**Enclosed automatic wet bench for 300 mm wafers**

**Who and why**
- Small chip plants and research lines still etch wafers in dilute hydrofluoric acid by hand. They need an enclosed bench that etches, rinses and moves the wafers itself.

**Goals**
- Batches of 25 wafers, three batches an hour, with 10 minutes of etching and up to 25 of rinsing each.
- Acid at 20 to 60 °C, warmed through within 90 minutes, and its whole content filtered ten times an hour.
- At least 10 mm of liquid over every wafer.
- Rinse water gone within 10 seconds when it is changed.
- The operator sets batches down 800 to 1050 mm above the floor and opens the front with at most 30 N.
- With the front open, room air flows in at 0.3 m/s or more.
- All the acid stays inside if it leaks, even with a blocked drain.
- After a stop or loss of air, no batch drops and no liquid runs.
- A hand spray for washing down.

**Constraints**
- At most 1.9 m deep, 2.0 m wide and 2.2 m high over all fittings; at most 650 kg dry.
- Another machine stands against the right side.
- 400 V three-phase, 16 A. Air 6 bar, nitrogen 2 bar, acid 2 to 3 bar, deionised water 3 bar (5.5 at most).
- Liquid and nitrogen lines are 20 mm tube; drains are 50 and 75 mm pipe. The 250 mm exhaust duct comes from above and draws up to 1900 m³/h.

**Business**
- 12 a year. A premium product: purity and safety come before price.
- We are a plastics fabrication shop. There is no money for moulds or dies, and skilled hand welding is our scarcest labour.

---

**1. Loads and quantities**

- Batch: 25 wafers × 0.128 kg = 3.2 kg. A carrier adds about 3.5 kg, and liquid clings, so I design for 8 kg.
- Full rinser with its batch: 49 + 8 = 57 kg, so 560 N on its floor.
- A leaning hand on the deck: 200 N.
- Hydrofluoric acid attacks glass and quartz. What stands in acid is PVDF, PFA or PTFE, with FKM seals; polypropylene will do where acid only drips or leaks.

**2. One bath, two rinsers, in a row**

One tank for etch and rinse would save the transfers between tanks, but it throws away 45 L of acid per batch, 135 L an hour. So acid and water get their own tanks.

With about a minute per transfer, one bath allows 60 / 11 = 5 batches an hour. One rinser allows only 60 / 26 = 2.3, so there are two. Bath, rinsers and load station stand side by side, 270, 710, 1135 and 1535 mm from the left face. The load table has two nests, 340 apart, the second as a buffer.

**3. The robot stands behind a wall**

A gantry over the tanks would have the shortest lever, but it would stand in the clean air above open wafers and in the fumes. I put both axes in a dry aisle behind a partition. Of the robot, only a 50 mm square neck comes through, in slots 64 wide, 7 clear on each side. Nothing rubs, and 155 m³/h of clean air leaves through about 0.2 m² of slot, at 0.2 m/s against the fumes.

- The price is overhang: 78 N × 0.61 m = 48 N m from the batch alone. On carriages 120 apart that is a 400 N couple, shared by two rails rated 17.8 kN, which leaves ample room for the head's own weight.
- Traverse 1285 mm, lift 515 mm. Raised, the empty gripper passes 27 over a carrier on the table.
- Both servos give 1.27 N m. With 90% efficient screws, a 10 mm lead lifts with 718 N and a 20 mm lead traverses with 359 N. The lift has a brake.

**4. A gripper that can't let go**

Springs hold the two arms shut without air. The carrier's ears hook 5 mm over the toes, so the arms open only after sinking 7 mm under a carrier that has been set down. This needs 10 mm of lost motion between toe and ear.

**5. The etch bath**

- Inside it is 330 × 360, round a carrier of 290 × 344.
- Acid enters at the floor, rises through 72 holes of 3 mm and spills over all four walls. Holes below the rim keep every side flowing if the bench is out of level.
- With the overflow chamber and loop it holds about 58 L. At 11 L/min that passes the filter 11 times an hour.
- Heater: 3 kW on one phase draws 13 A; 4 kW would draw 17.4 A, more than the supply's 16 A. Warming takes 58 × 4.19 × 40 / 3 = 3240 s, or 54 minutes before losses.

**6. Dumping the rinse water**

Each rinser has a 100 mm hole in its floor. For 0.132 m² of water 0.37 m deep, emptying takes 0.132 / (0.6 × 0.00785) × √(2 × 0.37 / 9.81) = 7.7 s. An 80 mm hole would take 12 s. The flap opens downward by 25 mm, which gives the same area round its rim. The cylinder's spring shuts it with 300 N against 42 N of water and weight.

**7. Shell and sump**

- The shell is 10 mm polypropylene on a coated steel frame. Its plates cover about 20 m², so 15 mm would add 90 kg and break the mass limit.
- Upright plates that span the cabinet are let 2 mm into the side walls. They locate themselves, which saves fitting time for the welder.
- The sump lies under the whole deck and falls 1° to the rear. A baffle keeps acid from rinse water. With the drain blocked, the acid sump holds 1.09 × 0.482 × 0.105 m = 55 L up to the laps in its baffle, and the valve tray about 7 L.
- Hatches are on the left and at the rear only.

**8. Two doors that pass each other**

The exhaust draws 1900 m³/h and the filter fan supplies 980, so 920 m³/h must enter by the front. Through a full opening of 1.7 × 0.77 m that is 0.2 m/s, too slow. Two sliding doors can never uncover more than about half: 0.795 × 0.77 m gives 0.42 m/s. Each weighs about 7.7 kg, so friction of 0.3 asks for 23 N.

**9. Stopping**

Liquid valves are normally closed. A bypass in the rinsers' fill valves would slow bacteria in idle rinsers with a trickle of water, but after a stop the trickle would run on to the drain. So these valves are plain too, and the controller opens them briefly while a rinser is idle. Table and lid are vented; the table and a fully open lid stay where they are, but a half-open lid may fall shut, slowed by the throttles in its valve's exhausts. The doors are bolted during automatic work, and the robot has no torque unless both bolts are home.

**10. The hand spray**

Water at 5.5 bar pushes the poppet back with 0.55 × π/4 × (8² − 5²) = 17 N. A 45 N spring keeps it shut.

**Making, at 12 a year**

- Shell plates: laser-cut, then drilled; plain rectangles are cut on the panel saw. Large side walls get their seats on the portal mill.
- Decks, hatches, doors and most tank plates: routed from sheet.
- Ledges, strips, straight pipes: sawn from stock. Other lines: process pipe bent hot at one radius, 40 mm.
- Robot bed and mast: aluminium, milled all over, so that rail seats and holes share one zero.
- Carrier combs: turned PVDF. Spray gun: milled and turned, mostly from PFA.
- Frame: steel tube, welded, then drilled and tapped for the robot from one jig, then powder-coated.

**Bought**

Servos, screws, rails, cylinders, pump, filter, heater, valves, fan filter unit, switchgear, sensors, fittings, hinges and handles.

**Assembly**

1. Weld, drill and coat the frame; fit the feet.
2. Weld sump, bulkhead, lower walls and consoles.
3. Fit valves, pump, filter and heater; lower in the bench-welded tanks.
4. Shim the robot bed straight on its three posts; build up both axes.
5. Fit partition, decks, lid and load station.
6. Close the upper shell; fit neck, access panels, head and arms.
7. Stand the doors in their lower track, then lower the ceiling with the upper track.
8. Fit switchgear, roof, console panels, hatches and wiring.

**Check against the brief**

- Size: met; 1720 × 1800 × 2000 over handles and rear fittings, of 1900 × 2000 × 2200 allowed.
- Mass: pieces and wiring add up to about 580 kg, under 650; to be weighed.
- Set-down height: met, 928 mm, between 800 and 1050.
- Liquid over wafers: met; 16 mm below the bath's lowest weir holes, 20 mm in the rinsers, against 10 mm.
- Acid containment: not shown; a leaking bath can lose about 58 L into the sump's 55 L, and the tray's 7 L help only if acid can back up into it. The baffle's laps, and the tray's curb with them, have to be raised. A leak ahead of the acid valve runs on until the building shuts the feed, so that shut-off has to be agreed with the buyer.
- Supply: met; the heater's phase carries 13 A of 16 A, the others less.
- Connections, and the neighbour on the right: met; 20 mm tube, 50 and 75 mm drains, a 250 mm exhaust collar, and no hatch or door on that side.
- Three batches an hour, warming, filtering, 10 s dump, door force, inward air, holding the batch at a stop, hand spray: to be tested. Air flows are worked out from openings only.
- No liquid running after a stop: met; springs shut all 9 liquid valves, none of which has a bypass, and hold each dump flap with 300 N against 42 N. How often the fill valves must open to hold bacteria down in an idle rinser has to be tested.
- Price: not costed, nor are the hours of hand welding added up. Our own pieces need no moulds or dies.

**Weak spots**

- The robot's rails and screws are bare steel; only the aisle's purge keeps fumes off them. This stays open: corrosion-resistant ones must be specified, or the purge proved sufficient.
- The gun's jets are at the end away from its lever, so it is worked with the thumb.
- The posts behind the access panels bend by an estimated 9 mm under 50 N at the top. The robot's raised slide passes them with about 21 mm to spare, so it still clears them.
- The skirt screws bear directly on polypropylene, which creeps and lets them loosen; they need cup washers under their heads.
- The fullest cable duct in the cabinet is slightly over half full.

design.py (build123d, millimetres) builds the pieces and their assembly, and ends with product, the parts list, where each made piece names the folder of its shop programs. Its other words: bodies: what moves as one, the first standing still; joins: how the copies of a body hold; joints: a tree, each at 0 in the pose drawn; stops: copies that meet at the end of a range; loops: pins that close a linkage; couples: gears, screws, belts and cables; followers: pushed along until they touch; springs: their two ends; order: each copy with the way it comes from, and how far; show: about six seconds of the product at work; along: threaded on before the wire is fixed; carries: the load of its use; yearly: how many are made in a year; spec: the ratings, loads, sizes and flows of such a product; drives: what moves each axis; tools: tool points with their payload; unit: two parts of one bought reducer or screw; harnesses: wires and cables with their ends, holds and runs, cut to length. Part 1 of 10:

FILE: design.py
"""Enclosed automatic wet bench for 300 mm wafers: etch bath, two dump rinsers, load table and rear robot."""
import math

from build123d import *


# ---- Cabinet. The front face is x = 0 and the left face y = 0; shell plates are dimensioned from these and from the floor.
DEPTH, WIDTH, HEIGHT = 1650, 1800, 2000
WALL, ROOF_T = 10, 6
SKIRT_Z = 30
SEAM_Z, SEAM_BEVEL = 900, 1.5
CORNER_R, SEAT_GAP = 5, 0.5
LEFT, RIGHT, FRONT, REAR, TOP = WALL, WIDTH - WALL, -WALL, WALL - DEPTH, HEIGHT - ROOF_T  # inner faces
MIDDLE = WIDTH / 2
REBATE, REBATE_PLAY, REBATE_R = 2, 0.2, 3  # the plates that span the cabinet are let into the side walls before welding
SPAN = (LEFT - REBATE, RIGHT + REBATE)
SKIRT_PATTERN = [(30, 90), (100, 90), (170, 90), (30, 50), (68, 50)]  # from the corner, above the floor
SIDE_SKIRT_HOLES = [(x, z) for d, z in SKIRT_PATTERN for x in (-d, d - DEPTH)]
FACE_SKIRT_HOLES = [(y, z) for d, z in SKIRT_PATTERN for y in (d, WIDTH - d)]

# ---- Hatches
WIDE_HATCH, WIDE_HATCH_AT = (955, 490), (-597.5, 605)
NARROW_HATCH, NARROW_HATCH_AT = (210, 515), (-1235, 1167.5)
REAR_HATCH_AT = (1240, 455)
ACID_HATCH, ACID_HATCH_AT = (480, 340), (290, 470)  # in the rear wall, straight behind the acid valves
CABINET_DOOR, CABINET_AT = (900, 900), (1240, 1440)
HATCH_T, GASKET_T, HATCH_GAP, HATCH_R, HATCH_EDGE = 8, 2, 2, 12, 14
FRAME_LAP, FRAME_SEAT = 20, 25
INSERT_D, INSERT_HEAD = 6.4, 10  # the hatches' screws go into inserts, whose heads limit the gasket's squeeze
GASKET_FOAM, SEAL_FOAM = 3, 8  # soft EPDM foam, drawn at its free thickness; about 2 kPa squeeze it by a third
SEAL_GROOVE, SEAL_LAND, SEAL_GRIP = 3, 4, 0.5  # door seals are pressed into routed grooves
LATCH_U, CABINET_HINGE_V = 55 - CABINET_DOOR[0] / 2, (-300, 300)
DOOR_RIB_AT, DOOR_RIB_H = 340, 60

# ---- Sliding doors
SILL_Z, HEADER_Z, JAMB = 963, 1733, 50
DOOR_W, DOOR_T, DOOR_LAP, DOOR_TRAVEL = 865, 8, 10, 805
DOOR_H = HEADER_Z - SILL_Z + 2 * DOOR_LAP
DOOR_Y = JAMB - DOOR_LAP
TRACK_W, TRACK_H, TOP_TRACK_W, DOOR_STOP_T, GROOVE_W, GROOVE_X = 30, 25, 45, 25, 8.6, (-28.3, -14.3)
HANDLE_PITCH, HANDLE_L, HANDLE_H, HANDLE_W, HANDLE_EDGE = 117, 137, 50, 18, 41
TRACK_LEDGE, TRACK_LAND = (8, 800, 15), 35  # two ledges on the header keep the top track off the doors; it can be shimmed on them
TOP_GROOVE, TRACK_LEDGE_Z = DOOR_LAP + 1.5, DOOR_LAP + 4
BOLT_AT = [(GROOVE_X[0], MIDDLE + 16), (GROOVE_X[1], MIDDLE - 16)]  # each drops behind its shut door
BOLT_STROKE, BOLT_TIP, LOCK_HOLES = 20, -44, [(-42, -8), (-42, 8)]
DOOR_STRIKE, DOOR_STRIKE_T, DOOR_STRIKE_V = (-8, 22), 6, DOOR_H / 2 - 26  # about its screw; the dropped bolt stands 2 behind it, 13 deep
TAG_D, TAG_L, TAG_U, TAG_SUNK = 3.2, 12, DOOR_W - 9, 1  # the bolt reads a coded tag that is sunk in its door's top edge

# ---- Consoles. Devices are placed across from the recess's left edge, and up the slope from the knee.
CONSOLE_Y, CONSOLE_W = (100, 950), 750
HINGE_Z, KNEE_Z, LINTEL_Z = 565, 655, 885
LEAN, SLOPE_L, PANEL_GAP = 25, 214, 2
CONSOLE_X, CONSOLE_FLOOR_Z = -200, 500
SEAT_FROM, SEAT_TO, SEAL_T = 201, 257, 2.5
HINGE_U, HINGE_SIZE, HINGE_T, HINGE_HOLE = (75, 675), 50, 6, 15
STAY_R, STAY_PIN_ANGLE, CONSOLE_SWING = 60, 125, 90
STAY_W, STAY_T, STAY_BOSS = 40, 20, (30, 20)  # for a hand's 100 N on the open panel's edge
CATCH, CATCH_V, CATCH_HOLES = (46, 15, 14), 165, [(-18.5, 0), (18.5, 0)]
STRIKE, STRIKE_U, STRIKE_HOLES = (12, 46, 2), (CONSOLE_W - 9, 9), [(0, -18), (0, 18)]
BUTTON_HOLE, BUTTON_PANEL, METER_CUT = 22.5, 6, 45
STOP_STROKE, SELECTOR_TURN = 5, 60
METER_AT, TWIN_AT, STOP_AT = (118, 164), (100, 82), (570, 120)
GREEN_AT, WHITE_AT, RED_AT = (200, 170), (200, 112), (200, 54)
SELECTOR_AT, BUZZER_AT = (280, 170), (280, 54)
TIMER_AT, TIMER, TIMER_CUT, TIMER_KEYS = (393, 170), (150, 24), (140, 18), [(u, 0) for u in (-65, -52, -39)]
ROUND_DEVICES = [GREEN_AT, WHITE_AT, RED_AT, SELECTOR_AT, BUZZER_AT, STOP_AT]
PORT_AT, PORT_HOLE = (295, 533), 32

# ---- Base frame
TUBE_W, TUBE_H, TUBE_WALL, FRAME_Z, CORNER_T = 40, 60, 2, 110, 8
FRAME_IN = WALL + CORNER_T + TUBE_W / 2
LONG_TUBE_Y = (FRAME_IN, MIDDLE, WIDTH - FRAME_IN)
POST_X, POST_Y, POST_TOP, POST_WALL = -1340, (180, MIDDLE, 1620), 1295, 3
FOOT_PLATE, FOOT_PLATE_T, FOOT_OFF, FOOT_THREAD, FOOT_NUT_H = 130, 10, 102, 12, 10.8
CORNER_L, CORNER_LOW, CORNER_HEEL, CORNER_TOE = 190, 36, 90, 72
TUBE_CAP_T, TUBE_CAP_R, TUBE_CAP_INSET = 3, 4, 1
POST_BAR_W, POST_BAR_T, POST_BAR_DROP = 25, 10, 100
JACK_PAD, JACK_PAD_T = 50, 12  # toe jacks and skates bear on these, 2 below the skirt

# ---- Rooms inside the shell
DECK_Z, DECK_T, DECK_SEAM_Y, LEDGE = 910, 15, 1360, 20
UNDER_DECK = DECK_Z - DECK_T
PARTITION_X, AISLE_X, AISLE_Z, DIVIDER_Y = -1100, -1360, 890, 690
DRY_X, CABINET_X = PARTITION_X - WALL, AISLE_X - WALL
SUMP_FALL, SUMP_Z = 1, FRAME_Z + 5  # degrees; underside at the bulkhead
BAFFLE_Y, BAFFLE_TOP, LAP_Z = 492, 335, 240
SPLASH_X = (-880, -320)  # here the baffle rises to the tanks' floors, and keeps a dump out of the acid sump
# Both sumps are wet, and their drains lie flush with the floor.
DRAIN_D, DRAIN_WALL, DRAIN_AT = 50, 4.6, (420, 145.5)  # DN40 (1 1/2 inch) pipe
RINSE_DRAIN_D, RINSE_DRAIN_AT = 75, (680, 158.5)  # DN65 pipe, for 110 L/min of overflow and spray
BAY_FLOOR_T, DRIP_Y, DRIP_Z, CURB_H, POST_COLLAR = 6, 305, 186, 50, 12  # the tray under the acid valves falls toward the bulkhead
DRIP_GAP, POST_PLAY, POST_HOLE_R = 0.1, 1.5, 4
POST_SLEEVE, SLEEVE_WALL = (50, 70), 3
WEEP, WEEP_SILL = (80, 14), 5  # a leak gathers at the tray's sensor, then spills into the acid sump, which also draws the bay's air
WEEP_AT = (80, DRIP_Z + WEEP_SILL + WEEP[1] / 2)
DUCT_Y, DUCT_Z = (230, 850), 760
COLLAR_D, COLLAR_WALL, COLLAR_AT, PLENUM_TOP = 250, 5, (-1505, 350), 1920  # 250 mm duct spigot
SHUTTER_Z, SHUTTER_SWING, SHUTTER_HOLES = 1500, 80, [(0, y) for y in (100, 350, 600)]
SHUTTER_FLAT, SHUTTER_SEAT, SHUTTER_W, SHUTTER_T = 6, (40, DIVIDER_Y - 10), 250, 6
SHUTTER_SHAFT, SHUTTER_BORE = 20, 20.5
SHUTTER_MOTOR_HOLES, GAUGE_Z, GAUGE_HOLES = [(-20, -95), (20, -95)], 1200, [(-35, 0), (35, 0)]
GAUGE_PORT = (-34, 25, -25)  # the reference port, piped to the room
ROOM_TAP_AT = (DIVIDER_Y + WALL - GAUGE_PORT[2], 945)  # below the cabinet door's swing
CEILING_Z, RIB_X, RIB_L, RIB_NOTCH, LOFT_WAY_Y = 1780, (-375, -970), 1730, 40, 1600
RIB_H = TOP - CEILING_Z - WALL
RIB_WINDOW, RIB_WINDOWS_Y = 120, (-580, -340, -170, 0, 170, 340, 580)  # they lighten the ribs, and take a sling
INTAKE_D = 340  # the roof is open over the fan's own finger guard
# The filter blows into a shallow room under the ceiling. A slotted screen spreads 780 m3/h from it over the tanks and the whole load lane,
# at 0.25 m/s. The other 200 m3/h purge the robot's aisle: 45 leave by its low vents, the rest through the neck's slot, against the fumes.
SCREEN_T, SCREEN_X, SCREEN_RIB_Y = 3, (PARTITION_X + SEAT_GAP, FRONT - TOP_TRACK_W - SEAT_GAP), range(40, WIDTH, 430)
SCREEN_BAYS = [y + SCREEN_RIB_Y.step / 2 for y in SCREEN_RIB_Y[:-1]]
SCREEN_SLOT, SCREEN_TANKS_X, SCREEN_LANE_X = (195, 4), range(-760, -439, 40), range(-1040, -159, 40)
SCREEN_RIB_T, SCREEN_RIB_H, SCREEN_FOOT = 8, 15, 24
AISLE_INLET, AISLE_INLET_Z = (200, 25), (HEADER_Z + SCREEN_T + CEILING_Z) / 2
AISLE_VENT, AISLE_VENT_SEAT, AISLE_VENTS = 40, 50, [(y, 960) for y in (300, 600)]
FAN_UNIT, FAN_AT = (575, 1175, 190), (-667, MIDDLE)  # FFU 1175 x 575
FAN_HOLES = [(x, y) for x in (-200, 200) for y in (-600, 600)]
FAN_SLOT = (10, 5.8)  # the unit's flanges are slotted along its length; ISO 273 coarse for M5
PANE, PANE_AT = (150, 1080), (-280, MIDDLE)
PANE_HOLES = [(x, y) for x in (-65, 65) for y in (-500, 0, 500)]
LAMP_Z, LAMP_SLOT, LAMP_HOLES = 1860, (9, 5.5), [(u, v) for u in (-460, 460) for v in (-31, 31)]
LEDGE_Y = (LEFT + LEDGE / 2, RIGHT - LEDGE / 2)
TRACK_ROOM = 2.5  # the top track comes down past the ends of the ceiling's ledges
CEILING_SCREW_X, ROOF_SCREW_X = (-120, -570, -1040), (-80, -570, -1060, -1320)
ROOF_SCREW_Y = (780, 1240, 1700)
ROOF_HOLES = [(x, y) for x in ROOF_SCREW_X for y in LEDGE_Y] + [(REAR + LEDGE / 2, y) for y in ROOF_SCREW_Y]
TRACK_HOLES = [(-46, y) for y in range(100, WIDTH, 320)]

# ---- Stations
LINE_X = -600
BATH_Y, RINSER_Y, LOAD_Y = 270, (710, 1135), 1535
TANK_Z, TANK_FLOOR, REST_H = 480, 15, 25  # TANK_Z: the floors' upper face
TANK_X, BATH_HALF, RINSER_HALF = 165, 180, 200  # half sizes inside
WEIR_H, WEIR_BEVEL, BATH_CORNER, RINSER_H, RINSER_WEIR = 380, 7, 2, 410, 370
WEIR_HOLE, WEIR_HOLES = 4, [(u, WEIR_H - 12) for u in range(-150, 151, 50)]
EXIT_SLOT, EXIT_Y = (150, 18), 85  # a rinser overflows by two slots in each end
DIFFUSER_HOLE, DIFFUSER_PITCH, DIFFUSER_GRID, REST_W = 3, (20, 36), (12, 6), 16  # 200 Pa across the holes spreads 12 L/min under the wafers
SPILL_SLOT, SPILL_Z = (120, 12), 842  # the overflow chamber spills into the acid sump two bores below the fill lines
MOAT_X, MOAT_Y, MOAT_Z = 215, 215, 180  # the overflow chamber inside, and its floor above TANK_Z
BATH_GROWTH = 4  # room under the top frame and the fill lines: at 60 C the bath stands 2.3 taller
MOAT_H = UNDER_DECK - BATH_GROWTH - TANK_Z - MOAT_Z
TANK_RAIL_X, TANK_RAIL_T, TANK_RAIL_Y, LAP_PLAY = 190, 20, (60, 1345), 0.2
ARCH_W, ARCH_R, ARCH_WEB = 300, 20, 45
FRONT_RAIL_X, REAR_RAIL_X = LINE_X + TANK_RAIL_X, LINE_X - TANK_RAIL_X
CROSS_TUBE_X = (-FRAME_IN, FRONT_RAIL_X, REAR_RAIL_X, POST_X, FRAME_IN - DEPTH)  # each tank rail stands over a tube
TANK_HOLES = [(x, y) for x in (-TANK_RAIL_X, TANK_RAIL_X) for y in (-160, 160)]
SETTING_HOLE = 8  # round an M6 screw: tanks and lid actuator are set in these, and the warm bath grows
BEARER_X, BEARER_T, BEARER_H, MODULE_X, DECK_WEB_H, SHELF_W = 241, 25, 80, 248, 100, 205
BEARER_SETBACK = 4  # the rear bearer clears the spray tees
REAR_BEARER_X = LINE_X - BEARER_X - BEARER_SETBACK
BATH_SEAM_Y, FRONT_DECK, REAR_DECK = BATH_Y + MOAT_Y + WALL + 1.5, (LINE_X + MODULE_X, FRONT - TRACK_W), (PARTITION_X, LINE_X - MODULE_X)
FRONT_SLOT_X, FRONT_SLOT_W, REAR_SLOT_X, REAR_SLOT_W = -268, 8, -975, 11
FRONT_BATH_SLOTS, FRONT_SLOTS = [(100, range(55, 480, 30))], [(100, range(535, 1330, 30))]  # exhaust slots: length and places
REAR_BATH_SLOTS, REAR_SLOTS = [(170, range(90, 351, 20))], [(110, range(525, 880, 25)), (140, range(900, 1340, 25))]
FRONT_NOTCH, REAR_NOTCH = (48, 14), (58, 30)
TOP_FRAME_HOLES = [(x, y) for x in (-BEARER_X, BEARER_X) for y in (-175, 175)]
CLEAT, CLEAT_Y, BEARER_TONGUE = (60, LEDGE, 35), (LEFT + WALL + LEDGE / 2, DECK_SEAM_Y - LEDGE), 25
DECK_SCREW_X = (-1040, -650, -260)
PROBES_AT = [(-198, -100), (-198, -40), (198, 130)]  # level, temperature limit, temperature control
REST_Y, CELL_Z = 112, 300
LID_Y, LID_Z, LID_T, LID_SHAFT, LID_LUG_X, LID_BEARING_X = 58, 935, 6, 16, 167, 187.5
ACTUATOR_HOLES = [(25 * math.cos(math.radians(a)), 25 * math.sin(math.radians(a))) for a in range(45, 360, 90)]  # ISO 5211 F05
LID_SQUARE, LID_SWING = 11, 90  # ISO 5211
LID_PIN_L = 26
DUMP_BORE, DUMP_STROKE, DUMP_DROP, DUMP_POST_D, DUMP_BRACKET = 100, 25, 158, 25, 160
DUMP_BODY, DUMP_SPRING_ROOM = 95, 33  # without air the cylinder's spring holds the flap shut with 300 N, against 42 N of water and weight
FLAP_R, FLAP_RIM, FLAP_HUB_R, FLAP_T = 65, 12, 20, 30
DUMP_SHOULDER = DUMP_DROP - FLAP_T
SEAL_R, SEAL_DEPTH, SEAL_MOUTH, SEAL_FLOOR, SEAL_ENTRY, FLAP_THREAD = 57.2, 3.2, 3.3, 7, 7.5, 25
DUMP_POSTS = [(x, y) for x in (-65, 65) for y in (-65, 65)]
DUMP_HOLES = [(x, y) for x in (-23.25, 23.25) for y in (-23.25, 23.25)]

# ---- Plumbing
PIPE_D, PIPE_WALL, PIPE_R, SOCKET = 20, 2, 40, 12
TEE, TEE_LEG, TEE_D = 14, 28, 28  # socket-fusion fittings 20: middle to a socket's floor and to its mouth, and outside
PIPE_BORE = PIPE_D - 2 * PIPE_WALL
SPRAY, WATER, NITROGEN = (-216, 189, 394), (-267, 90, 12), (-232, 52, 12)  # the tee's x, the pipes' y and z in a rinser
JETS_X, WATER_JET, NITROGEN_JET = range(-120, 121, 20), 2.5, 1
SPRAY_AIM, SPRAY_WALL = 45, 3.4  # degrees down, at the wafers' middle; the wall takes the nozzles' thread
NOZZLES_X, NOZZLE_THREAD, NOZZLE_PITCH = {-1: (-80, 0, 80), 1: (-120, -40, 40, 120)}, 6, 0.75  # on the left and on the right bar
ORIFICE_T, DOSING_ORIFICE, WATER_ORIFICE, GAS_ORIFICE = 2, 4, 8, 1.2
LOOP_X, PUMP_Y, FILTER_Y, HEATER_Y, PORT_H, PORT_OUT = -990, 125, 275, 425, 100, 62
PUMP_H, HEATER_OUT_H, UNION_NUT = 155, 390, (41, 9)
PUMP_CHAMBER, PUMP_CAN, IMPELLER_D, VANES = (70, 88, 114), (30, 40), 62, 6  # diameter, floor and roof; the magnet can's diameter and floor
FILTER_D, FILTER_BORE, FILTER_FLOOR, FILTER_SEAM, FILTER_H, FILTER_THREAD, BOWL_FLANGE = 96, 80, 125, 145, 410, 106, 8
CARTRIDGE_D, CARTRIDGE_Z, CARTRIDGE_L, CARTRIDGE_SPIGOT, PLEATS = 68, 135, 250, (44, 14), 30  # 10 inch, with a code 222 spigot
FILTER_RISER, BOWL_SEAL = (0, -32), (88, 3)
FILTER_VENT_H, FILTER_BLEED, BLEED_Z, BLEED_NOTCH = FILTER_H + 10, 1, 876, 24  # air, then 0.4 L/min, bleed from the dome to the overflow chamber
HEATER_CHAMBER, HAIRPIN_D, HAIRPIN_R, HAIRPIN_OFF, HAIRPINS = (70, 92, 405), 8, 11, 20, 3
UNIT_HOLES = [(x, y) for x in (-70, 70) for y in (-35, 35)]
LOOP_STUB, UNION_GAP, UNION_ROOM, HEATER_BLEED = 54, 6, 38, 4
PUMP_DRAIN_H, HEATER_DRAIN_H = PUMP_CHAMBER[1] + PIPE_BORE / 2 + 1, HEATER_CHAMBER[1] + HEATER_BLEED / 2 + 1
SUCTION_X, RETURN_X, RETURN_Z = -203, LOOP_X + PORT_OUT + LOOP_STUB + TEE, TANK_Z - 2 * LOOP_STUB - UNION_GAP - TEE
FLOW_SWITCH_Z = 520
FILL_Y, FILL_Z, FILL_NOSE = (125, 345), 884, 8  # the lines end in the air, above weir and spill slot
UPPER_ROW, GAS_ROW, LOWER_ROW, DRAIN_ROW = 690, 592, TANK_Z + WATER[2], 250
VALVE_OUT, VALVE_IN, VALVE_HOLES = 18, -58, [(0, -36), (0, 36)]  # socket floors from the bulkhead's dry face
WEIR_X, WEIR_T, VALVE_WAY, VALVE_STROKE = -11, 4, 14, 8  # the weir's crest and thickness, the bore at each side of it
DIAPHRAGM_D, DIAPHRAGM_T, VALVE_STEM, PISTON_D, PISTON_X, PISTON_T = 38, 3, 8, 36, -40, 8
VALVE_X = DRY_X + VALVE_OUT - LINE_X
ORIFICE_X = VALVE_X + ORIFICE_T
FILL_RISER_X, FLOW_METER_Z = VALVE_X + 75, 802
VALVE_BODY, VALVE_NOSE = 52, 30
JACKET_D, JACKET_CUFF, JACKET_FOLDS, JACKET_PORT = 36, 40, 32, (0, -32, 28)
MANIFOLD_X, MANIFOLD_D, STUB_IN, INLET_Y, UNION_X = -1230, 32, 8, 600, REAR + 8
AIR_INLET_AT, REGULATOR_AT, AIR_PAD, ISLAND_AT = (1748, 518), (-1440, 480), (100, 40), (1440, 518)
REGULATOR_HOLES, ISLAND_HOLES = [(-34, 10), (34, 10)], [(u, v) for u in (-188, 188) for v in (-30, 30)]
PILOTS, DOUBLE_PILOTS, VENTED_PILOTS, PILOT_PORTS, AIR_PORT = 17, 4, (2, 3), (17, 31), 32  # the ports' heights over the bulkhead
ISLAND_HALF, ISLAND_SOCKETS = 180, (0, 40)
AIR_IN, AIR_OUT = [(u, AIR_INLET_AT[1] - REGULATOR_AT[1], -AIR_PORT) for u in (72, -94)]
AIR_LEAD = (-53, 105, -AIR_PORT)
G_EIGHTH, G_PITCH, FITTING_H, ELBOW_H, ELBOW_L = 9.7, 0.907, 20, 12, 18.5  # G1/8 ports and their push-in fittings
DUMP_PORTS, LID_PORTS, GRIP_PORT, PILOT_AT = (37, 83), [(-16, 0), (16, 0)], (38, -6), (-86, 0, -27)
PURGE_CAP_T, GAS_SWITCH_L, CHECK_VALVE_L = 12, 42, 18

# ---- Spray gun
GUN_X, GUN_Y, GUN_Z = -266, 1754, 1436
GRIP_LEAN, GRIP_L, TRIGGER_AT, GUN_SWING = 14, 128, (-41, -11), 12.5
GUN_EYE, EYE_H, PEG_W, PEG_T, PEG_LIP, PEG_FOOT = (11, 26.5), 15, 30, 6, 2.5, 8
PEG_LEAD = 2
NPT, NPT_CORE, NPT_PITCH, NPT_DEPTH = 13.7, 12.3, 1.411, 13  # 1/4 NPT
GUN_THREAD, GUN_PITCH, GUN_SPIGOT, GUN_RELIEF = 20, 1.5, 11, 2.5  # M20 x 1.5 at both ends of the barrel
GUN_BACK, GUN_NOSE, GUN_BARREL, GRIP_T = -30, 38, 34, 24
GUN_SOCKET, GUN_NECK, CAP_SLOT_TOP, FORK_W, FORK_H = 15.5, 17.6, 6, 5.4, 7
GUN_CHAMBER, GUN_BORE, GUN_SEAT_X, GUN_SEAL_X, GRIP_BORE = 8, 5, 12, -8, 6
GUN_LEAD, GUN_LEAD_ANGLE, GUN_LEAD_R = 1.5, 18, 0.3  # the O-ring's lead-in to ISO 3601-2
CAP_D, CAP_L, CAP_BORE, CAP_FLOOR, CAP_SLOT, GUN_PIN_SEAT = 32, 40, 11, -66, (-53, -32, 10.4), 2.97
ROSE_L, ROSE_T, ROSE_BORE, ROSE_HOLES, ROSE_CIRCLE = 22, 3, 12, 8, 8
GUN_WIRE, GUN_SPRING_D, GUN_COILS, GUN_SPRING_L, GUN_SPRING_FREE = 1.4, 10, 7, 19, 25  # 45 N against 17 N from 5.5 bar and the O-ring's drag
COIL_R, COIL_PITCH, HOSE_D, HOSE_Z, ELBOW_X = 16, 11, 8, 956, -720
VALVES_AT = [(FILL_Y[0], UPPER_ROW), (BATH_Y, DRAIN_ROW), (PUMP_Y, DRAIN_ROW), (FILL_Y[1], UPPER_ROW), (GUN_Y, UPPER_ROW),
             *[(y, z) for z in (UPPER_ROW, GAS_ROW, LOWER_ROW) for y in RINSER_Y]]  # acid, bath drain, loop drain, bath water, gun, sprays, bubblers, fills
UNIONS_AT = [*VALVES_AT[:3], *[(INLET_Y, z) for z in (UPPER_ROW, GAS_ROW, LOWER_ROW)]]
LONG_MANIFOLD, SHORT_MANIFOLD = (FILL_Y[1], GUN_Y, *RINSER_Y), RINSER_Y
MANIFOLD_END, MANIFOLD_WALL = 22, 4.4

# ---- Carrier: 25 wafer slots for 300 mm
WAFER_D, WAFER_T, SLOTS, SLOT_PITCH, WAFER_Z = 300, 0.775, 25, 10, 175
COMB_D, COMB_ROOT, COMB_HALF, END_T, COMB_ANGLE = 24, 14, 133, 12, 35
SLOT_BOTTOM, SLOT_MOUTH = 1.6, 5.2
COMB_REACH = (WAFER_D + COMB_ROOT) / 2
COMBS_AT = [*[(s * COMB_REACH * math.sin(math.radians(COMB_ANGLE)), WAFER_Z - COMB_REACH * math.cos(math.radians(COMB_ANGLE))) for s in (-1, 1)],
            *[(s * (COMB_REACH + 1), WAFER_Z) for s in (-1, 1)]]
CARRIER_FOOT, EAR_Z, TOE_H, TOE_PLAY = 120, 307, 20, 10
CARRIER_HALF, CARRIER_HEEL, CARRIER_FLANK, CARRIER_WINDOW, COMB_TENON = 172, 30, (150, 200), 200, 12
EAR_ROOT, EAR_TIP, EAR_H = 118, 143, 25
HOOK_Y, HOOK_H, HOOK_RELIEF, RELEASE = 137, 5, 7, 7  # the ears hook over the toes, which come free only by sinking under a carrier that is set down
NEST_PLAY, NEST_LEAD, NEST_H, NEST_W = 1, 8, 14, 10  # at every station sloped guides catch the feet from 9 off and hold them within 1

# ---- Load table
NEST_PITCH, TABLE_HALF, TABLE_Z, TABLE_END = 340, 145, DECK_Z + 3, 156
TONGUE_W, TONGUE_T, TONGUE_PLAY = 9, 6, 0.4
GUIDE_HOLE_Y, GUIDE_HOLES_X = 156, range(-450, 451, 225)
GUIDE_H, GUIDE_IN, GUIDE_OUT = 14, TABLE_HALF - 8, TABLE_HALF + 20
LOAD_SLOT, LOAD_SLOTS = (110, 8), [(x, 195) for x in range(-400, 351, 125)]
TABLE_CYLINDER_Z, NOSE_X, LUG_X = 865, -40, -10
PRESENCE_AT = [(x + COMB_HALF + END_T / 2, 70) for x in (0, -NEST_PITCH)]
TABLE_CYLINDER_L = NEST_PITCH + 70
TABLE_PORTS, TABLE_REEDS = (-8.5, 8.5 - TABLE_CYLINDER_L), (-60, 25 - TABLE_CYLINDER_L)

# ---- Robot. In an axis's frame x runs along the screw from its shoulder, and z stands on the plate.
BED_T, BED_HALF, MAST_T, SLIDE_T, PLATE_HALF = 15, 150, 20, 15, 100
AXIS_H, AXIS_GAP, BLOCK_H, BLOCK_L, BLOCK_PITCH, RAIL_PITCH = 28, 56, 30, 78, 120, 60
PLATE_START, MOTOR_PLATE_T, FIRST_STOP = -90, 12, 35
BUFFER_D, BUFFER_L, BUFFER_STUD, BUFFER_H = 20, 20, 16, (BLOCK_H + AXIS_GAP) / 2  # it meets the end of a riser
BUFFER_BLOCK, BUFFER_FOOT, BUFFER_HOLES = (18, 44, 54), 18, [(0, -13), (0, 13)]
BLOCK_STEEL, RISER_L, SENSOR_LEAD = 50.5, BLOCK_PITCH + 52, 3  # a sensor sees the carriage's steel body so far before the buffer is met
BLOCK_REACH = (BLOCK_PITCH + BLOCK_L) / 2
OVERTRAVEL, LIFT_OVERTRAVEL, DIP = 10, 5, 495  # the raised toes pass 27 over a carrier on the table
FULL_DIP = DIP + TOE_PLAY
TRAVERSE_STROKE, TRAVERSE_GAUGE, TRAVERSE_LEAD, TRAVERSE_Z = LOAD_Y - BATH_Y + 2 * OVERTRAVEL, 120, 20, 1150
LIFT_STROKE, LIFT_GAUGE, LIFT_LEAD = FULL_DIP + 2 * LIFT_OVERTRAVEL, 60, 10
NUT_SEAT, MOTOR_SEAT = 39.1, 50.05
THREAD_SPARE, RAIL_SEAT, SUPPORT_EAR, HOUSING_HALF = 90, 9, 38, 25
TRAVERSE_SENSOR_V, LIFT_SENSOR_V = 30 - TRAVERSE_GAUGE, -30 - LIFT_GAUGE
ROBOT_Y = BATH_Y  # parked at the far end while a door is open
CARRIER_Z = TANK_Z + REST_H + DIP
TABLE_DIP = CARRIER_Z - TABLE_Z - DECK_T
ARM_Y, ARM_DROP, ARM_SHAFT, ARM_FLAT, ARM_T, ARM_HOLES_X = 142, 198, 20, 7, 12, (-90, 0, 90)
ARM_Z = CARRIER_Z + EAR_Z + ARM_DROP
HEAD_X, HEAD_L, HEAD_HALF, HEAD_LOW, HEAD_HIGH, HEAD_WALL = -980, 130, 172, -25, 77, 15
NECK, NECK_WALL, NECK_UP, FLANGE_T, SLOT_W, GROMMET_AT = 50, 3, 25, 10, 64, 18  # the neck runs 7 clear of its slot's edges
NECK_Z = ARM_Z + NECK_UP
SLOT_FOOT, ACCESS_Z, ACCESS_END, ACCESS_LAP = NECK_Z - FULL_DIP - LIFT_OVERTRAVEL - SLOT_W / 2, (945, NECK_Z - SLOT_W / 2 - SEAT_GAP), 1740, 25
ACCESS_Y = [(BATH_Y + SLOT_W / 2, RINSER_Y[0] - SLOT_W / 2), (RINSER_Y[0] + SLOT_W / 2, RINSER_Y[1] - SLOT_W / 2),
            (RINSER_Y[1] + SLOT_W / 2, ACCESS_END - SEAT_GAP)]  # three screwed panels of the partition lay the robot's axes open
ACCESS_HOLES = [[(y, (ACCESS_Z[0] + SLOT_FOOT) / 2) for y in (y0 + 30, y1 - 30)] for y0, y1 in ACCESS_Y]
ACCESS_SIDE_HOLES = [(ACCESS_END - ACCESS_LAP / 2, 1400)]
ACCESS_POST_Y, ACCESS_POST_T, ACCESS_POST_HOLES_Z = (490, 875, 1330), 25, (1220, 1450)  # a post backs each panel, clear of the dipping slide
ACCESS_POST = [(55, AISLE_Z), (55, 1150), (20, 1470)]  # depth and height
LEVER_L, GRIP_STROKE, GRIP_CYLINDER_Y, GRIP_CYLINDER_X, LEVER_PIN_X = 55, 8, 50, 33, 28  # open arms stand midway between ears and nozzles
BUSH_D, BUSH_FLANGE, COLLAR_PIN_X, HEAD_FLOOR = 23, 1.5, 107, 5
ARM_BORE, ARM_FLAT_L, LEVER_T = ARM_SHAFT + 0.04, 230, 10
HEAD_END, HEAD_POCKET_R, SPACER_D = 4, 10.5, 8
HUB_D, LEVER_W, NECK_FLANGE, FLANGE_BORE, HEAD_R, HEAD_COVER_T = 32, 18, (70, 96), 25, 6, 6
ARM_HALF, ARM_TOP, ARM_SHOULDER, ARM_KNEE, ARM_WINDOW, TOE_TIP = 105, 12, -60, 30, 82, 152
ARM_PLAY, SHAFT_FLOAT = 5, 0.3  # to each end of the carrier, and to each bush
TOE_RAMP, LEVER_SLOT = 3.5, 10
SHIM, BED_HOLE = (160, 40, 3), 11  # the bed is shimmed straight on the welded posts, and levelled in its wide holes
BED_X = POST_X + TUBE_W / 2 + SHIM[2] + BED_T
MAST_X = BED_X + AXIS_GAP + MAST_T
SLIDE_X = MAST_X + AXIS_GAP + SLIDE_T
TRAVERSE_Y = BATH_Y - OVERTRAVEL - FIRST_STOP
LIFT_Z = NECK_Z + LIFT_OVERTRAVEL + FIRST_STOP
BLOCK_HOLES = [(x, y) for x in (-18, 18) for y in (-16, 16)]
RISER_HOLES = [(x + s * BLOCK_PITCH / 2, y) for s in (-1, 1) for x, y in BLOCK_HOLES]
HOUSING_HOLES = [(x, y) for x in (-15, 3) for y in (-26, 26)]
NUT_HOLES = [(25 * math.cos(math.radians(a)), 25 * math.sin(math.radians(a))) for a in (30, 150, 210, 330)]
MOTOR_HOLES = [(35 * math.cos(math.radians(a)), 35 * math.sin(math.radians(a))) for a in range(45, 360, 90)]
MOTOR_PLATE_HOLES = [(u, -AXIS_H - 7.5) for u in (-12, 12)]
FIXED_HOLES = [(x, y) for x in (-8, -23) for y in (-27, 27)]
FREE_BEARING, SERVO_L, BRAKE_SERVO_L, ENCODER_L = 9, 100, 136, 16.8
CLIP_GROOVE, CLIP_SLOT, CLIP_T, CLIP_BACK, CLIP_LUG, CLIP_GAP, CLIP_HOLE = 14.3, 1.1, 1, 2.2, 3.6, 3.3, 1.7  # DIN 471 15 x 1
FREE_HOLES = [(0, y) for y in (-27, 27)]
SENSOR_HOLES = [(-10, 0), (10, 0)]
BED_HOLES = [(y - TRAVERSE_Y, v) for y in POST_Y for v in (-65, 65)]
BED_WINDOW, BED_WINDOW_R, BED_WINDOWS_X = (250, 130), 30, (180, 480, 870, 1170)
FLANGE_HOLES = [(u, v) for u in (-22, 22) for v in (-38, 38)]
HEAD_COVER_HOLES = [(x, y) for x in (HEAD_WALL / 2, HEAD_L - HEAD_WALL / 2) for y in (-160, -40, 40, 160)]
GRIP_CYLINDER_HOLES, GRIP_SWITCH_AT, GRIP_SOCKET = [(10, -13), (38, 13)], (0, 4, 34.5), 4
SERVO_SOCKET, SERVO_SOCKETS = 42, (44, 14)  # power and encoder sockets: off the axis, and from the motor's tail
DOWEL_D, DOWEL_L, DOWEL_PROUD, DOWEL_SEAT = 6, 16, 3.5, 5.98
TRAY_X, TRAY_W, TRAY_T, TRAY_Y, TRAY_HOLES_Y = -1330, 56, 5, (140, 1665), range(200, 1641, 360)
TRAVERSE_CHAIN, LIFT_CHAIN = (23, 48, 75), (14, 30, 48)  # link height, link width, bend radius
TRAVERSE_RUNS, LIFT_RUNS = (687, 52), (280, 70)  # the chains' straight runs from the fixed and from the moving end
CHAIN_Y, LIFT_CHAIN_Z, LIFT_CHAIN_Y = 845, 1405, 122
CHAIN_END, CHAIN_FOOT, CHAIN_TIE, CHAIN_RIB, CHAIN_HOLES = 30, 6, 40, 22, [(-17, -8), (-17, 8)]
LIFT_CHAIN_X = SLIDE_X - CHAIN_FOOT - LIFT_CHAIN[0] - 2 * LIFT_CHAIN[2]
LIFT_CHAIN_UP = LIFT_CHAIN_Z + LIFT_RUNS[0] - LIFT_RUNS[1] - NECK_Z
CHAIN_ARM_T, CHAIN_ARM_W, CHAIN_ARM_L = 20, 52, MAST_X - MAST_T - TRAY_X
CHAIN_BRACKET_L, CHAIN_BRACKET_V, CHAIN_TAB_T = 120, (-16, 42), 6
CHAIN_ARM_Y = CHAIN_Y - TRAVERSE_RUNS[0] + TRAVERSE_RUNS[1] - ROBOT_Y
CHAIN_ARM_Z = TRAVERSE_Z + BED_HALF + TRAY_T + TRAVERSE_CHAIN[0] + 2 * TRAVERSE_CHAIN[2] + CHAIN_FOOT + CHAIN_ARM_T / 2
CHAIN_ARM_HOLES, CHAIN_TAB_HOLES, CHAIN_BRACKET_HOLES = (22, 42), [(-23, 30), (-9, 30)], [(-15, 32), (105, 32)]
TRAY_SADDLES, BED_SADDLES, HOSE_RISER_Y = [(TRAY_X, y) for y in range(1600, 999, -150)], (-130, 90), 1105
MAST_SADDLES, MAST_BACK_SADDLES = [(x, -92) for x in (60, 255, 385, 500)], [(170, -30), (170, 40), (-32, 72)]

# ---- Electrical cabinet. Places are across and up from the middle of the mounting plate, seen from the rear.
MOUNT, MOUNT_T, DIN_L, SHORT_DIN_L, DIN_H = 820, 3, 700, 560, 7.5
MOUNT_HOLES = [(u, v) for u in (-395, 0, 395) for v in (-395, 395)]
TIP_RECESS, TIP_DEPTH = 7, 4  # blind, in the wall behind each thread of the plate
POWER_V, CONTROL_V, DRIVE_V, TERMINAL_V = 270, 85, -145, -345
WAY_W, WAY_H, WAY_PITCH, WAY_SLOT = 40, 60, 20, 12  # slotted wiring duct
WAY_FIXING_L = 10  # its base is punched with slots along its length
DUCT_V, TOP_DUCT_L, SPINE_U, SPINE_V = (365, 175, -5, -270), 380, 375, 35
TOP_DUCT_AT, SHORT_DIN_AT = ((TOP_DUCT_L - DIN_L) / 2, DUCT_V[0]), ((SHORT_DIN_L - DIN_L) / 2, TERMINAL_V)
DRIVES_AT, DRIVE_HOLES = [(-240, DRIVE_V), (-300, DRIVE_V)], [(0, -79), (0, 79)]
RELAY_AT, RELAY_HOLES = (-140, DRIVE_V), [(0, -45), (0, 45)]
EARTH_AT, BED_EARTH_AT, POST_EARTH_Z, EARTH_H = (-60, -205), (1433, -55), 960, 16
MAIN_SWITCH_AT, GLAND_AT = (1748, 1700), (1748, 1000)
INTERLOCK_AT, INTERLOCK_HOLES = (-300, -440), [(-11, 0), (11, 0)]
TERMINAL_H = 30
RAIL_GEAR = {  # width, height and depth; the rail; the middles along it
    "Residual current breaker": ((71, 85, 74), POWER_V, [-300]),
    "Heater breaker": ((36, 85, 74), POWER_V, [-240]),
    "Branch breaker": ((36, 85, 74), POWER_V, [-200, -160, -120]),
    "Contactor": ((45, 85, 102), POWER_V, [-70, -10]),
    "Power supply": ((80, 125, 125), POWER_V, [70]),
    "Fan terminals": ((19, 48, 50), POWER_V, [140]),
    "Lock terminals": ((39, 48, 50), POWER_V, [200, 240]),
    "Upper terminals": ((19, 48, 50), POWER_V, [280, 300, 320, 340]),
    "Controller": ((130, 100, 78), CONTROL_V, [-270]),
    "Digital module": ((70, 100, 78), CONTROL_V, [-169, -98]),
    "Analogue module": ((45, 100, 78), CONTROL_V, [-39]),
    "Safety relay": ((22.5, 99, 117), CONTROL_V, [0, 40]),
    "Temperature limiter": ((22.5, 99, 117), CONTROL_V, [80]),
    "Fuse module": ((54, 90, 80), CONTROL_V, [140]),
    "Distribution block": ((59, 90, 66), CONTROL_V, [200, 260]),
    "Terminal strip": ((19, 48, 50), TERMINAL_V, [*range(-340, -159, 20), 160, 180, 140, 200]),
    "Earth terminals": ((59, 48, 50), TERMINAL_V, [-120]),
    "Console terminals": ((79, 48, 50), TERMINAL_V, [-40, 40]),
    "Power terminals": ((19, 48, 50), TERMINAL_V, [100, 120]),
}
BOARD, BOARD_R, BOARD_T, BOARD_AT, STANDOFF_H = (140, 90), 2, 1.6, (280, -360), 25
BOARD_HOLES = [(u, v) for u in (-65, 65) for v in (-28, 40)] + [(0, -28), (0, 28)]
BOARD_INPUTS = {"J1": -54, "J2": -34, "J3": -16, "J4": 2, "J5": 20, "J6": 38, "J7": 54}  # sockets along the lower edge
BOARD_OUTPUTS = {"J8": -40, "J9": 0, "J10": 40}  # and along the upper edge

# ---- Cable ways and sensors. A gland has its thread and its place on the wall.
CONDUIT_D, CONDUIT_WALL, LINK_AT, CONDUIT_AT = 40, 3, (-150, 560), (1675, 790)
TERMINAL_X = CABINET_X - MOUNT_T - TERMINAL_H
GLAND_SIZES = {12: (15, 20, 5), 16: (20, 22, 9.5), 20: (24, 26, 11), 25: (29, 30, 16.5)}  # across flats, height, bore of the tightened seal
BULKHEAD_GLANDS = {"loop": (25, (580, 728)), "bath": (16, (200, 728)), "table": (16, (1630, 845)),
                   "left dump": (16, (700, 310)), "right dump": (16, (1140, 310)), "table air": (16, (1540, 310))}
FLOOR_GLANDS = {"island": (20, (-1525, 1460)), "left console": (20, (TERMINAL_X, 1280)), "right console": (20, (TERMINAL_X, 1200)),
                "power": (25, (TERMINAL_X, 1130)), "bath sensors": (16, (TERMINAL_X, 1045)), "leak sensors": (16, (TERMINAL_X, 985)),
                "table sensors": (16, (TERMINAL_X, 930))}
LOFT_GLAND, ROBOT_GLANDS = {"loft": (25, (1020, 1930))}, {"aisle": (25, (1490, 915)), "mast": (25, (1760, 1318))}
CEILING_GLAND = {"ceiling": LOFT_GLAND["loft"]}
CONSOLE_GLANDS, CONSOLE_GLAND_AT, HEAD_GLAND, GROMMET_HOLE = (12, 16), (310, 230), 16, 14
BAY_DUCT_L, BAY_DUCT_H, BAY_DUCT_AT, AISLE_DUCT_L, AISLE_DUCT_AT = 1300, 80, (1020, 380), 1220, (-1290, 780)  # the bay's duct ends short of the acid tray
AIR_UNIONS_AT, PURGE_AT = [(-1335, HOSE_RISER_Y + y) for y in (-25, 15, 55, 95)], (-1460, 1180)  # grips, then lid
VENT_THREAD, VENT_AT = 20, (1560, 1930)  # the purge enters the cabinet at its floor, and leaves at the top into the aisle
LEAK_GAP, LEAK_L, LEAK_BRACKET = 2, 30, 40  # two switches look down at dry floors: the acid tray and the valve bay
TRAY_LEAK_X, BAY_LEAK_Y, TELLTALE = -1190, 1220, 30  # the acid feed's jacket drains onto the tray beside its switch
FLOOD_AT = (1020, 280)  # the third lies over what overflow, spray and two dumps bring into the rinse sump
MAGNET_AT = (INTERLOCK_AT[0], INTERLOCK_AT[1] + 26)
BRIDGE_H, BRIDGE_L, BRIDGE_CROWN, BRIDGE_TOE, BRIDGE_EYE = 12, 56, 16, 3, 10
SADDLE_H, SADDLE_TIE = 6, 11

# ---- Screws: head diameter, head height and key for each thread. Those of the robot and the latch take a medium thread-locker.
CAP_HEAD = {3: (5.5, 3, 2.5), 4: (7, 4, 3), 5: (8.5, 5, 4), 6: (10, 6, 5), 8: (13, 8, 6)}
SUNK_KEY = {3: 2, 4: 2.5, 5: 3, 6: 4}
CLEAR = {3: 3.4, 4: 4.5, 5: 5.5, 6: 6.6, 8: 9}
WASHER = {6: (12, 6.4, 1.6), 8: (16, 8.4, 1.6)}  # ISO 7089
COARSE = {5: 0.8, 6: 1}
SUNK_HEAD, PIN_SEAT = 2.24, 3.98  # an undersize reamer grips the 4 mm pins

CUT = Mode.SUBTRACT
LOW = (Align.CENTER, Align.CENTER, Align.MIN)
X, Y, Z = Vector(1, 0, 0), Vector(0, 1, 0), Vector(0, 0, 1)


# ---- Features that many pieces share

def rect(u0, u1, v0, v1, r=0, mode=Mode.ADD):
    """A rectangle between limits, in the open sketch."""
    window(((u0 + u1) / 2, (v0 + v1) / 2), (abs(u1 - u0), abs(v1 - v0)), r, mode=mode)


def window(at, size, r=0, grow=0, mode=CUT):
    """A rectangle about a middle, grown all round, in the open sketch."""
    with Locations(at):
        if r:
            RectangleRounded(size[0] + 2 * grow, size[1] + 2 * grow, r, mode=mode)
        else:
            Rectangle(size[0] + 2 * grow, size[1] + 2 * grow, mode=mode)


def outline(*points, mode=Mode.ADD):
    """A polygon in the open sketch, facing up whichever way its points run."""
    area = sum(a[0] * b[1] - b[0] * a[1] for a, b in zip(points, points[1:] + points[:1]))
    Polygon(*(points if area > 0 else points[::-1]), align=None, mode=mode)


def circles(d, points=((0, 0),), mode=CUT):
    with Locations(*points):
        Circle(d / 2, mode=mode)


def slots(length, width, points, angle=0, mode=CUT):
    with Locations(*points):
        SlotOverall(length, width, rotation=angle, mode=mode)


def block(x0, x1, y0, y1, z0, z1, mode=Mode.ADD):
    with Locations(((x0 + x1) / 2, (y0 + y1) / 2, (z0 + z1) / 2)):
        Box(abs(x1 - x0), abs(y1 - y0), abs(z1 - z0), mode=mode)


def boss(d, z0, z1, points=((0, 0),), mode=Mode.ADD):
    with Locations(*[(u, v, min(z0, z1)) for u, v in points]):
        Cylinder(d / 2, abs(z1 - z0), align=LOW, mode=mode)


def bore(d, z0, z1, points=((0, 0),)):
    boss(d, z0, z1, points, CUT)


def drill(d, depth, way, points, mode=CUT):
    """Holes from the points along any direction; pins with Mode.ADD."""
    with Locations(*[Plane(origin=p, z_dir=way) for p in points]):
        Cylinder(d / 2, depth, align=LOW, mode=mode)


def countersink(m, depth, way, points):
    """Seats for ISO 10642 screws."""
    drill(CLEAR[m], depth, way, points)
    with Locations(*[Plane(origin=p, z_dir=way) for p in points]):
        Cone(SUNK_HEAD * m / 2, m / 2, (SUNK_HEAD - 1) * m / 2, align=LOW, mode=CUT)


def counterbore(m, top, thickness, points, sunk=1):
    """Seats for ISO 4762 screws, the heads sunk below the face."""
    bore(CLEAR[m], top, top - thickness, points)
    bore(CAP_HEAD[m][0] + 1, top, top - m - sunk, points)


def shifted(points, by):
    return [(u + by[0], v + by[1]) for u, v in points]

def level(points, z):
    return [(u, v, z) for u, v in points]


def spaced(length):
    """Fixing holes along a rail or duct about its middle, 15 from the ends and at most 400 apart."""
    gaps = math.ceil(length / 400)
    return [(round((length - 30) * (k / gaps - 0.5)), 0) for k in range(gaps + 1)]


def upright(points):
    return [(v, u) for u, v in points]


def gland_holes(glands):
    for d, at in glands.values():
        circles(d, [at])


def hexagon(flats, z0, z1):
    with BuildPart(mode=Mode.PRIVATE) as p:
        with BuildSketch(Plane.XY.offset(z0)):
            RegularPolygon(flats / 2, 6, major_radius=False)
        extrude(amount=z1 - z0)
    return p.part


def polar(r, angle):
    return r * math.cos(math.radians(angle)), r * math.sin(math.radians(angle))


def plate(length, width, thickness, holes=(), d=0):
    """A plain rectangular plate from its corner."""
    with BuildPart() as p:
        with BuildSketch():
            rect(0, length, 0, width)
            if holes:
                circles(d, holes)
        extrude(amount=thickness)
    return p.part


def sleeve(outer, inner, length):
    with BuildPart() as p:
        boss(outer, 0, length)
        if inner:
            bore(inner, 0, length)
    return p.part


def bent_pipe(*corners, wall=PIPE_WALL):
    """Process pipe through the corner points, bent hot at PIPE_R."""
    points = [Vector(c) for c in corners]
    with BuildPart() as p:
        with BuildLine():
            start = points[0]
            for before, corner, after in zip(points, points[1:], points[2:]):
                come, go = (corner - before).normalized(), (after - corner).normalized()
                lead = PIPE_R * math.tan(math.radians(come.get_angle(go)) / 2)
                Line(start, corner - come * lead)
                start = corner + go * lead
                TangentArc(corner - come * lead, start, tangent=come)
            Line(start, points[-1])
        with BuildSketch(Plane(origin=points[0], z_dir=points[1] - points[0])):
            Circle(PIPE_D / 2)
            circles(PIPE_D - 2 * wall)
        sweep()
    return p.part


def cap_screw(m, length):
    head, high, key = CAP_HEAD[m]
    with BuildPart() as p:
        boss(head, 0, high)
        boss(m, 0, -length)
        with BuildSketch(Plane.XY.offset(high)):
            RegularPolygon(key / 2, 6, major_radius=False)
        extrude(amount=-0.55 * high, mode=CUT)
    return p.part


def sunk_screw(m, length):
    with BuildPart() as p:
        Cone(m / 2, SUNK_HEAD * m / 2, (SUNK_HEAD - 1) * m / 2, align=(Align.CENTER, Align.CENTER, Align.MAX))
        boss(m, 0, -length)
        with BuildSketch():
            RegularPolygon(SUNK_KEY[m] / 2, 6, major_radius=False)
        extrude(amount=-0.4 * m, mode=CUT)
    return p.part


def o_ring(inside, cord):
    with BuildPart() as p:
        Torus((inside + cord) / 2, cord / 2)
    return p.part


def sump_top(x):
    """Height of the sump floor's upper face."""
    return SUMP_Z + WALL / math.cos(math.radians(SUMP_FALL)) + (x - PARTITION_X) * math.tan(math.radians(SUMP_FALL))


# ---- Base frame

def box_tube(length, wall=TUBE_WALL):
    with BuildPart() as p:
        with BuildSketch():
            RectangleRounded(TUBE_W, TUBE_H, 2 * wall)
            window((0, 0), (TUBE_W, TUBE_H), wall, -wall)
        extrude(amount=length)
    return p.part


def make_long_tube():
    return box_tube(DEPTH - 2 * FRAME_IN + TUBE_W)


def make_cross_tube():
    return box_tube(MIDDLE - FRAME_IN - TUBE_W)


def make_robot_post():
    with BuildPart() as p:
        add(box_tube(POST_TOP - FRAME_Z, POST_WALL))
        drill(CLEAR[8], 5, -X, [(TUBE_W / 2, 0, TRAVERSE_Z + v - FRAME_Z) for _, v in BED_HOLES[:2]])
        drill(5, 5, -X, [(TUBE_W / 2, 0, POST_EARTH_Z - FRAME_Z)])
    return p.part


def make_post_bar():  # welded into the post's top, and tapped for the bed's screws once the frame is welded
    with BuildPart() as p:
        block(-POST_BAR_T, 0, -POST_BAR_W / 2, POST_BAR_W / 2, -POST_BAR_DROP, POST_TOP - TRAVERSE_Z)
        drill(8, POST_BAR_T, -X, [(0, 0, v) for _, v in BED_HOLES[:2]])
    return p.part


def make_tube_cap():  # seal-welded, to keep fumes out of the bare inside; the inset takes the seam
    with BuildPart() as p:
        with BuildSketch():
            window((0, 0), (TUBE_W, TUBE_H), TUBE_CAP_R, -TUBE_CAP_INSET, Mode.ADD)
        extrude(amount=TUBE_CAP_T)
    return p.part


def make_corner_plate():  # those at the front and rear also close the outer long tubes
    edge = WALL + CORNER_T
    with BuildPart() as p:
        with BuildSketch():
            outline((edge, CORNER_LOW), (CORNER_HEEL, CORNER_LOW), (CORNER_L, CORNER_TOE), (CORNER_L, FRAME_Z), (edge, FRAME_Z))
            circles(6, SKIRT_PATTERN)
        extrude(amount=CORNER_T / 2, both=True)
    return p.part


def make_foot_plate():
    return plate(FOOT_PLATE, FOOT_PLATE, FOOT_PLATE_T, [(FOOT_OFF, FOOT_OFF)], FOOT_THREAD)


def make_jack_pad():
    return plate(JACK_PAD, JACK_PAD, JACK_PAD_T)


def make_levelling_foot():
    with BuildPart() as p:
        with BuildSketch(Plane.XZ):
            outline((0, 0), (30, 0), (30, 4), (12, 18), (6, 18), (6, 76), (0, 76))
        revolve()
        with BuildSketch(Plane.XY.offset(19)):
            RegularPolygon(8.5, 6, major_radius=False)
        extrude(amount=7)
    return p.part


def make_foot_nut():  # ISO 4032
    with BuildPart() as p:
        add(hexagon(18, 0, FOOT_NUT_H))
        with BuildSketch(Plane.XZ):
            outline((FOOT_THREAD / 2, 0), (9, 0), (11, 1.2), (11, FOOT_NUT_H - 1.2), (9, FOOT_NUT_H), (FOOT_THREAD / 2, FOOT_NUT_H))
        revolve(mode=Mode.INTERSECT)
    return p.part


# ---- Shell

def wall_rebates(upper):
    """The seats in a side wall, each between limits in x and z. An open end runs out of the plate, a stopped one past the cutter's radius."""
    out = 2 * REBATE_R
    low, high = (SEAM_Z - out, HEIGHT + out) if upper else (SKIRT_Z - out, SEAM_Z + out)
    ends = [(FRONT, out, low, high), (-DEPTH - out, REAR, low, high)]
    middle = (DRY_X - REBATE_PLAY, PARTITION_X + REBATE_PLAY)
    if upper:
        return [*ends, (*middle, low, TOP - LEDGE + REBATE_R),  # partition
                (CABINET_X - REBATE_PLAY, AISLE_X + REBATE_PLAY, low, TOP + REBATE_R)]  # aisle wall
    return [*ends, (*middle, FRAME_Z - REBATE_R, high),  # bulkhead
            (-DEPTH, PARTITION_X, AISLE_Z - WALL, high),  # aisle floor
            (CONSOLE_X - WALL - REBATE_R, 0, LINTEL_Z, high)]  # console roof


def side_wall(upper, left):
    """The outer face is z = WALL on the left wall and z = 0 on the right."""
    outer, inward = (WALL, -Z) if left else (0, Z)
    with BuildPart() as p:
        with BuildSketch():
            rect(-DEPTH, 0, *((SEAM_Z, HEIGHT) if upper else (SKIRT_Z, SEAM_Z)))
            if left:
                window(*((NARROW_HATCH_AT, NARROW_HATCH) if upper else (WIDE_HATCH_AT, WIDE_HATCH)), HATCH_R)
        extrude(amount=WALL)
        uprights = p.edges().filter_by(Axis.Y).filter_by_position(Axis.Z, outer - 1, outer + 1).sort_by(Axis.X)
        fillet([uprights[0], uprights[-1]], CORNER_R)
        with BuildSketch(Plane.XY.offset(WALL - outer)):  # rebates
            for limits in wall_rebates(upper):
                rect(*limits, REBATE_R)
        extrude(amount=-REBATE * inward.Z, mode=CUT)
        if not upper:
            countersink(6, WALL, inward, level(SIDE_SKIRT_HOLES, outer))
            with BuildSketch(Plane.YZ):  # bevel of the butt weld
                outline((SEAM_Z - SEAM_BEVEL, outer), (SEAM_Z, outer), (SEAM_Z, outer + SEAM_BEVEL * inward.Z))
            extrude(amount=-DEPTH, mode=CUT)
    return p.part


def make_left_lower_wall():
    return side_wall(upper=False, left=True)


def make_left_upper_wall():
    return side_wall(upper=True, left=True)


def make_right_lower_wall():
    return side_wall(upper=False, left=False)


def make_right_upper_wall():
    return side_wall(upper=True, left=False)


def make_front_wall():
    with BuildPart() as p:
        with BuildSketch():
            rect(*SPAN, SKIRT_Z, SILL_Z)
            for y in CONSOLE_Y:
                rect(y, y + CONSOLE_W, HINGE_Z - PANEL_GAP / 2, LINTEL_Z, mode=CUT)
                circles(5, [(y + u + s * HINGE_HOLE, HINGE_Z - HINGE_HOLE) for u in HINGE_U for s in (-1, 1)])
            circles(PORT_HOLE, [PORT_AT])
        extrude(amount=WALL)
        countersink(6, WALL, -Z, level(FACE_SKIRT_HOLES, WALL))
    return p.part


def make_jamb():
    return plate(JAMB - SPAN[0], HEADER_Z - SILL_Z, WALL)


def make_header():
    return plate(SPAN[1] - SPAN[0], HEIGHT - HEADER_Z, WALL)


def make_rear_lower_wall():
    with BuildPart() as p:
        with BuildSketch():
            rect(*SPAN, SKIRT_Z, SEAM_Z)
            window(REAR_HATCH_AT, WIDE_HATCH, HATCH_R)
            window(ACID_HATCH_AT, ACID_HATCH, HATCH_R)
            circles(DRAIN_D, [DRAIN_AT])
            circles(RINSE_DRAIN_D, [RINSE_DRAIN_AT])
            circles(30, UNIONS_AT)
            circles(16, [AIR_INLET_AT])
        extrude(amount=WALL)
        countersink(6, WALL, Z, level(FACE_SKIRT_HOLES, 0))
    return p.part
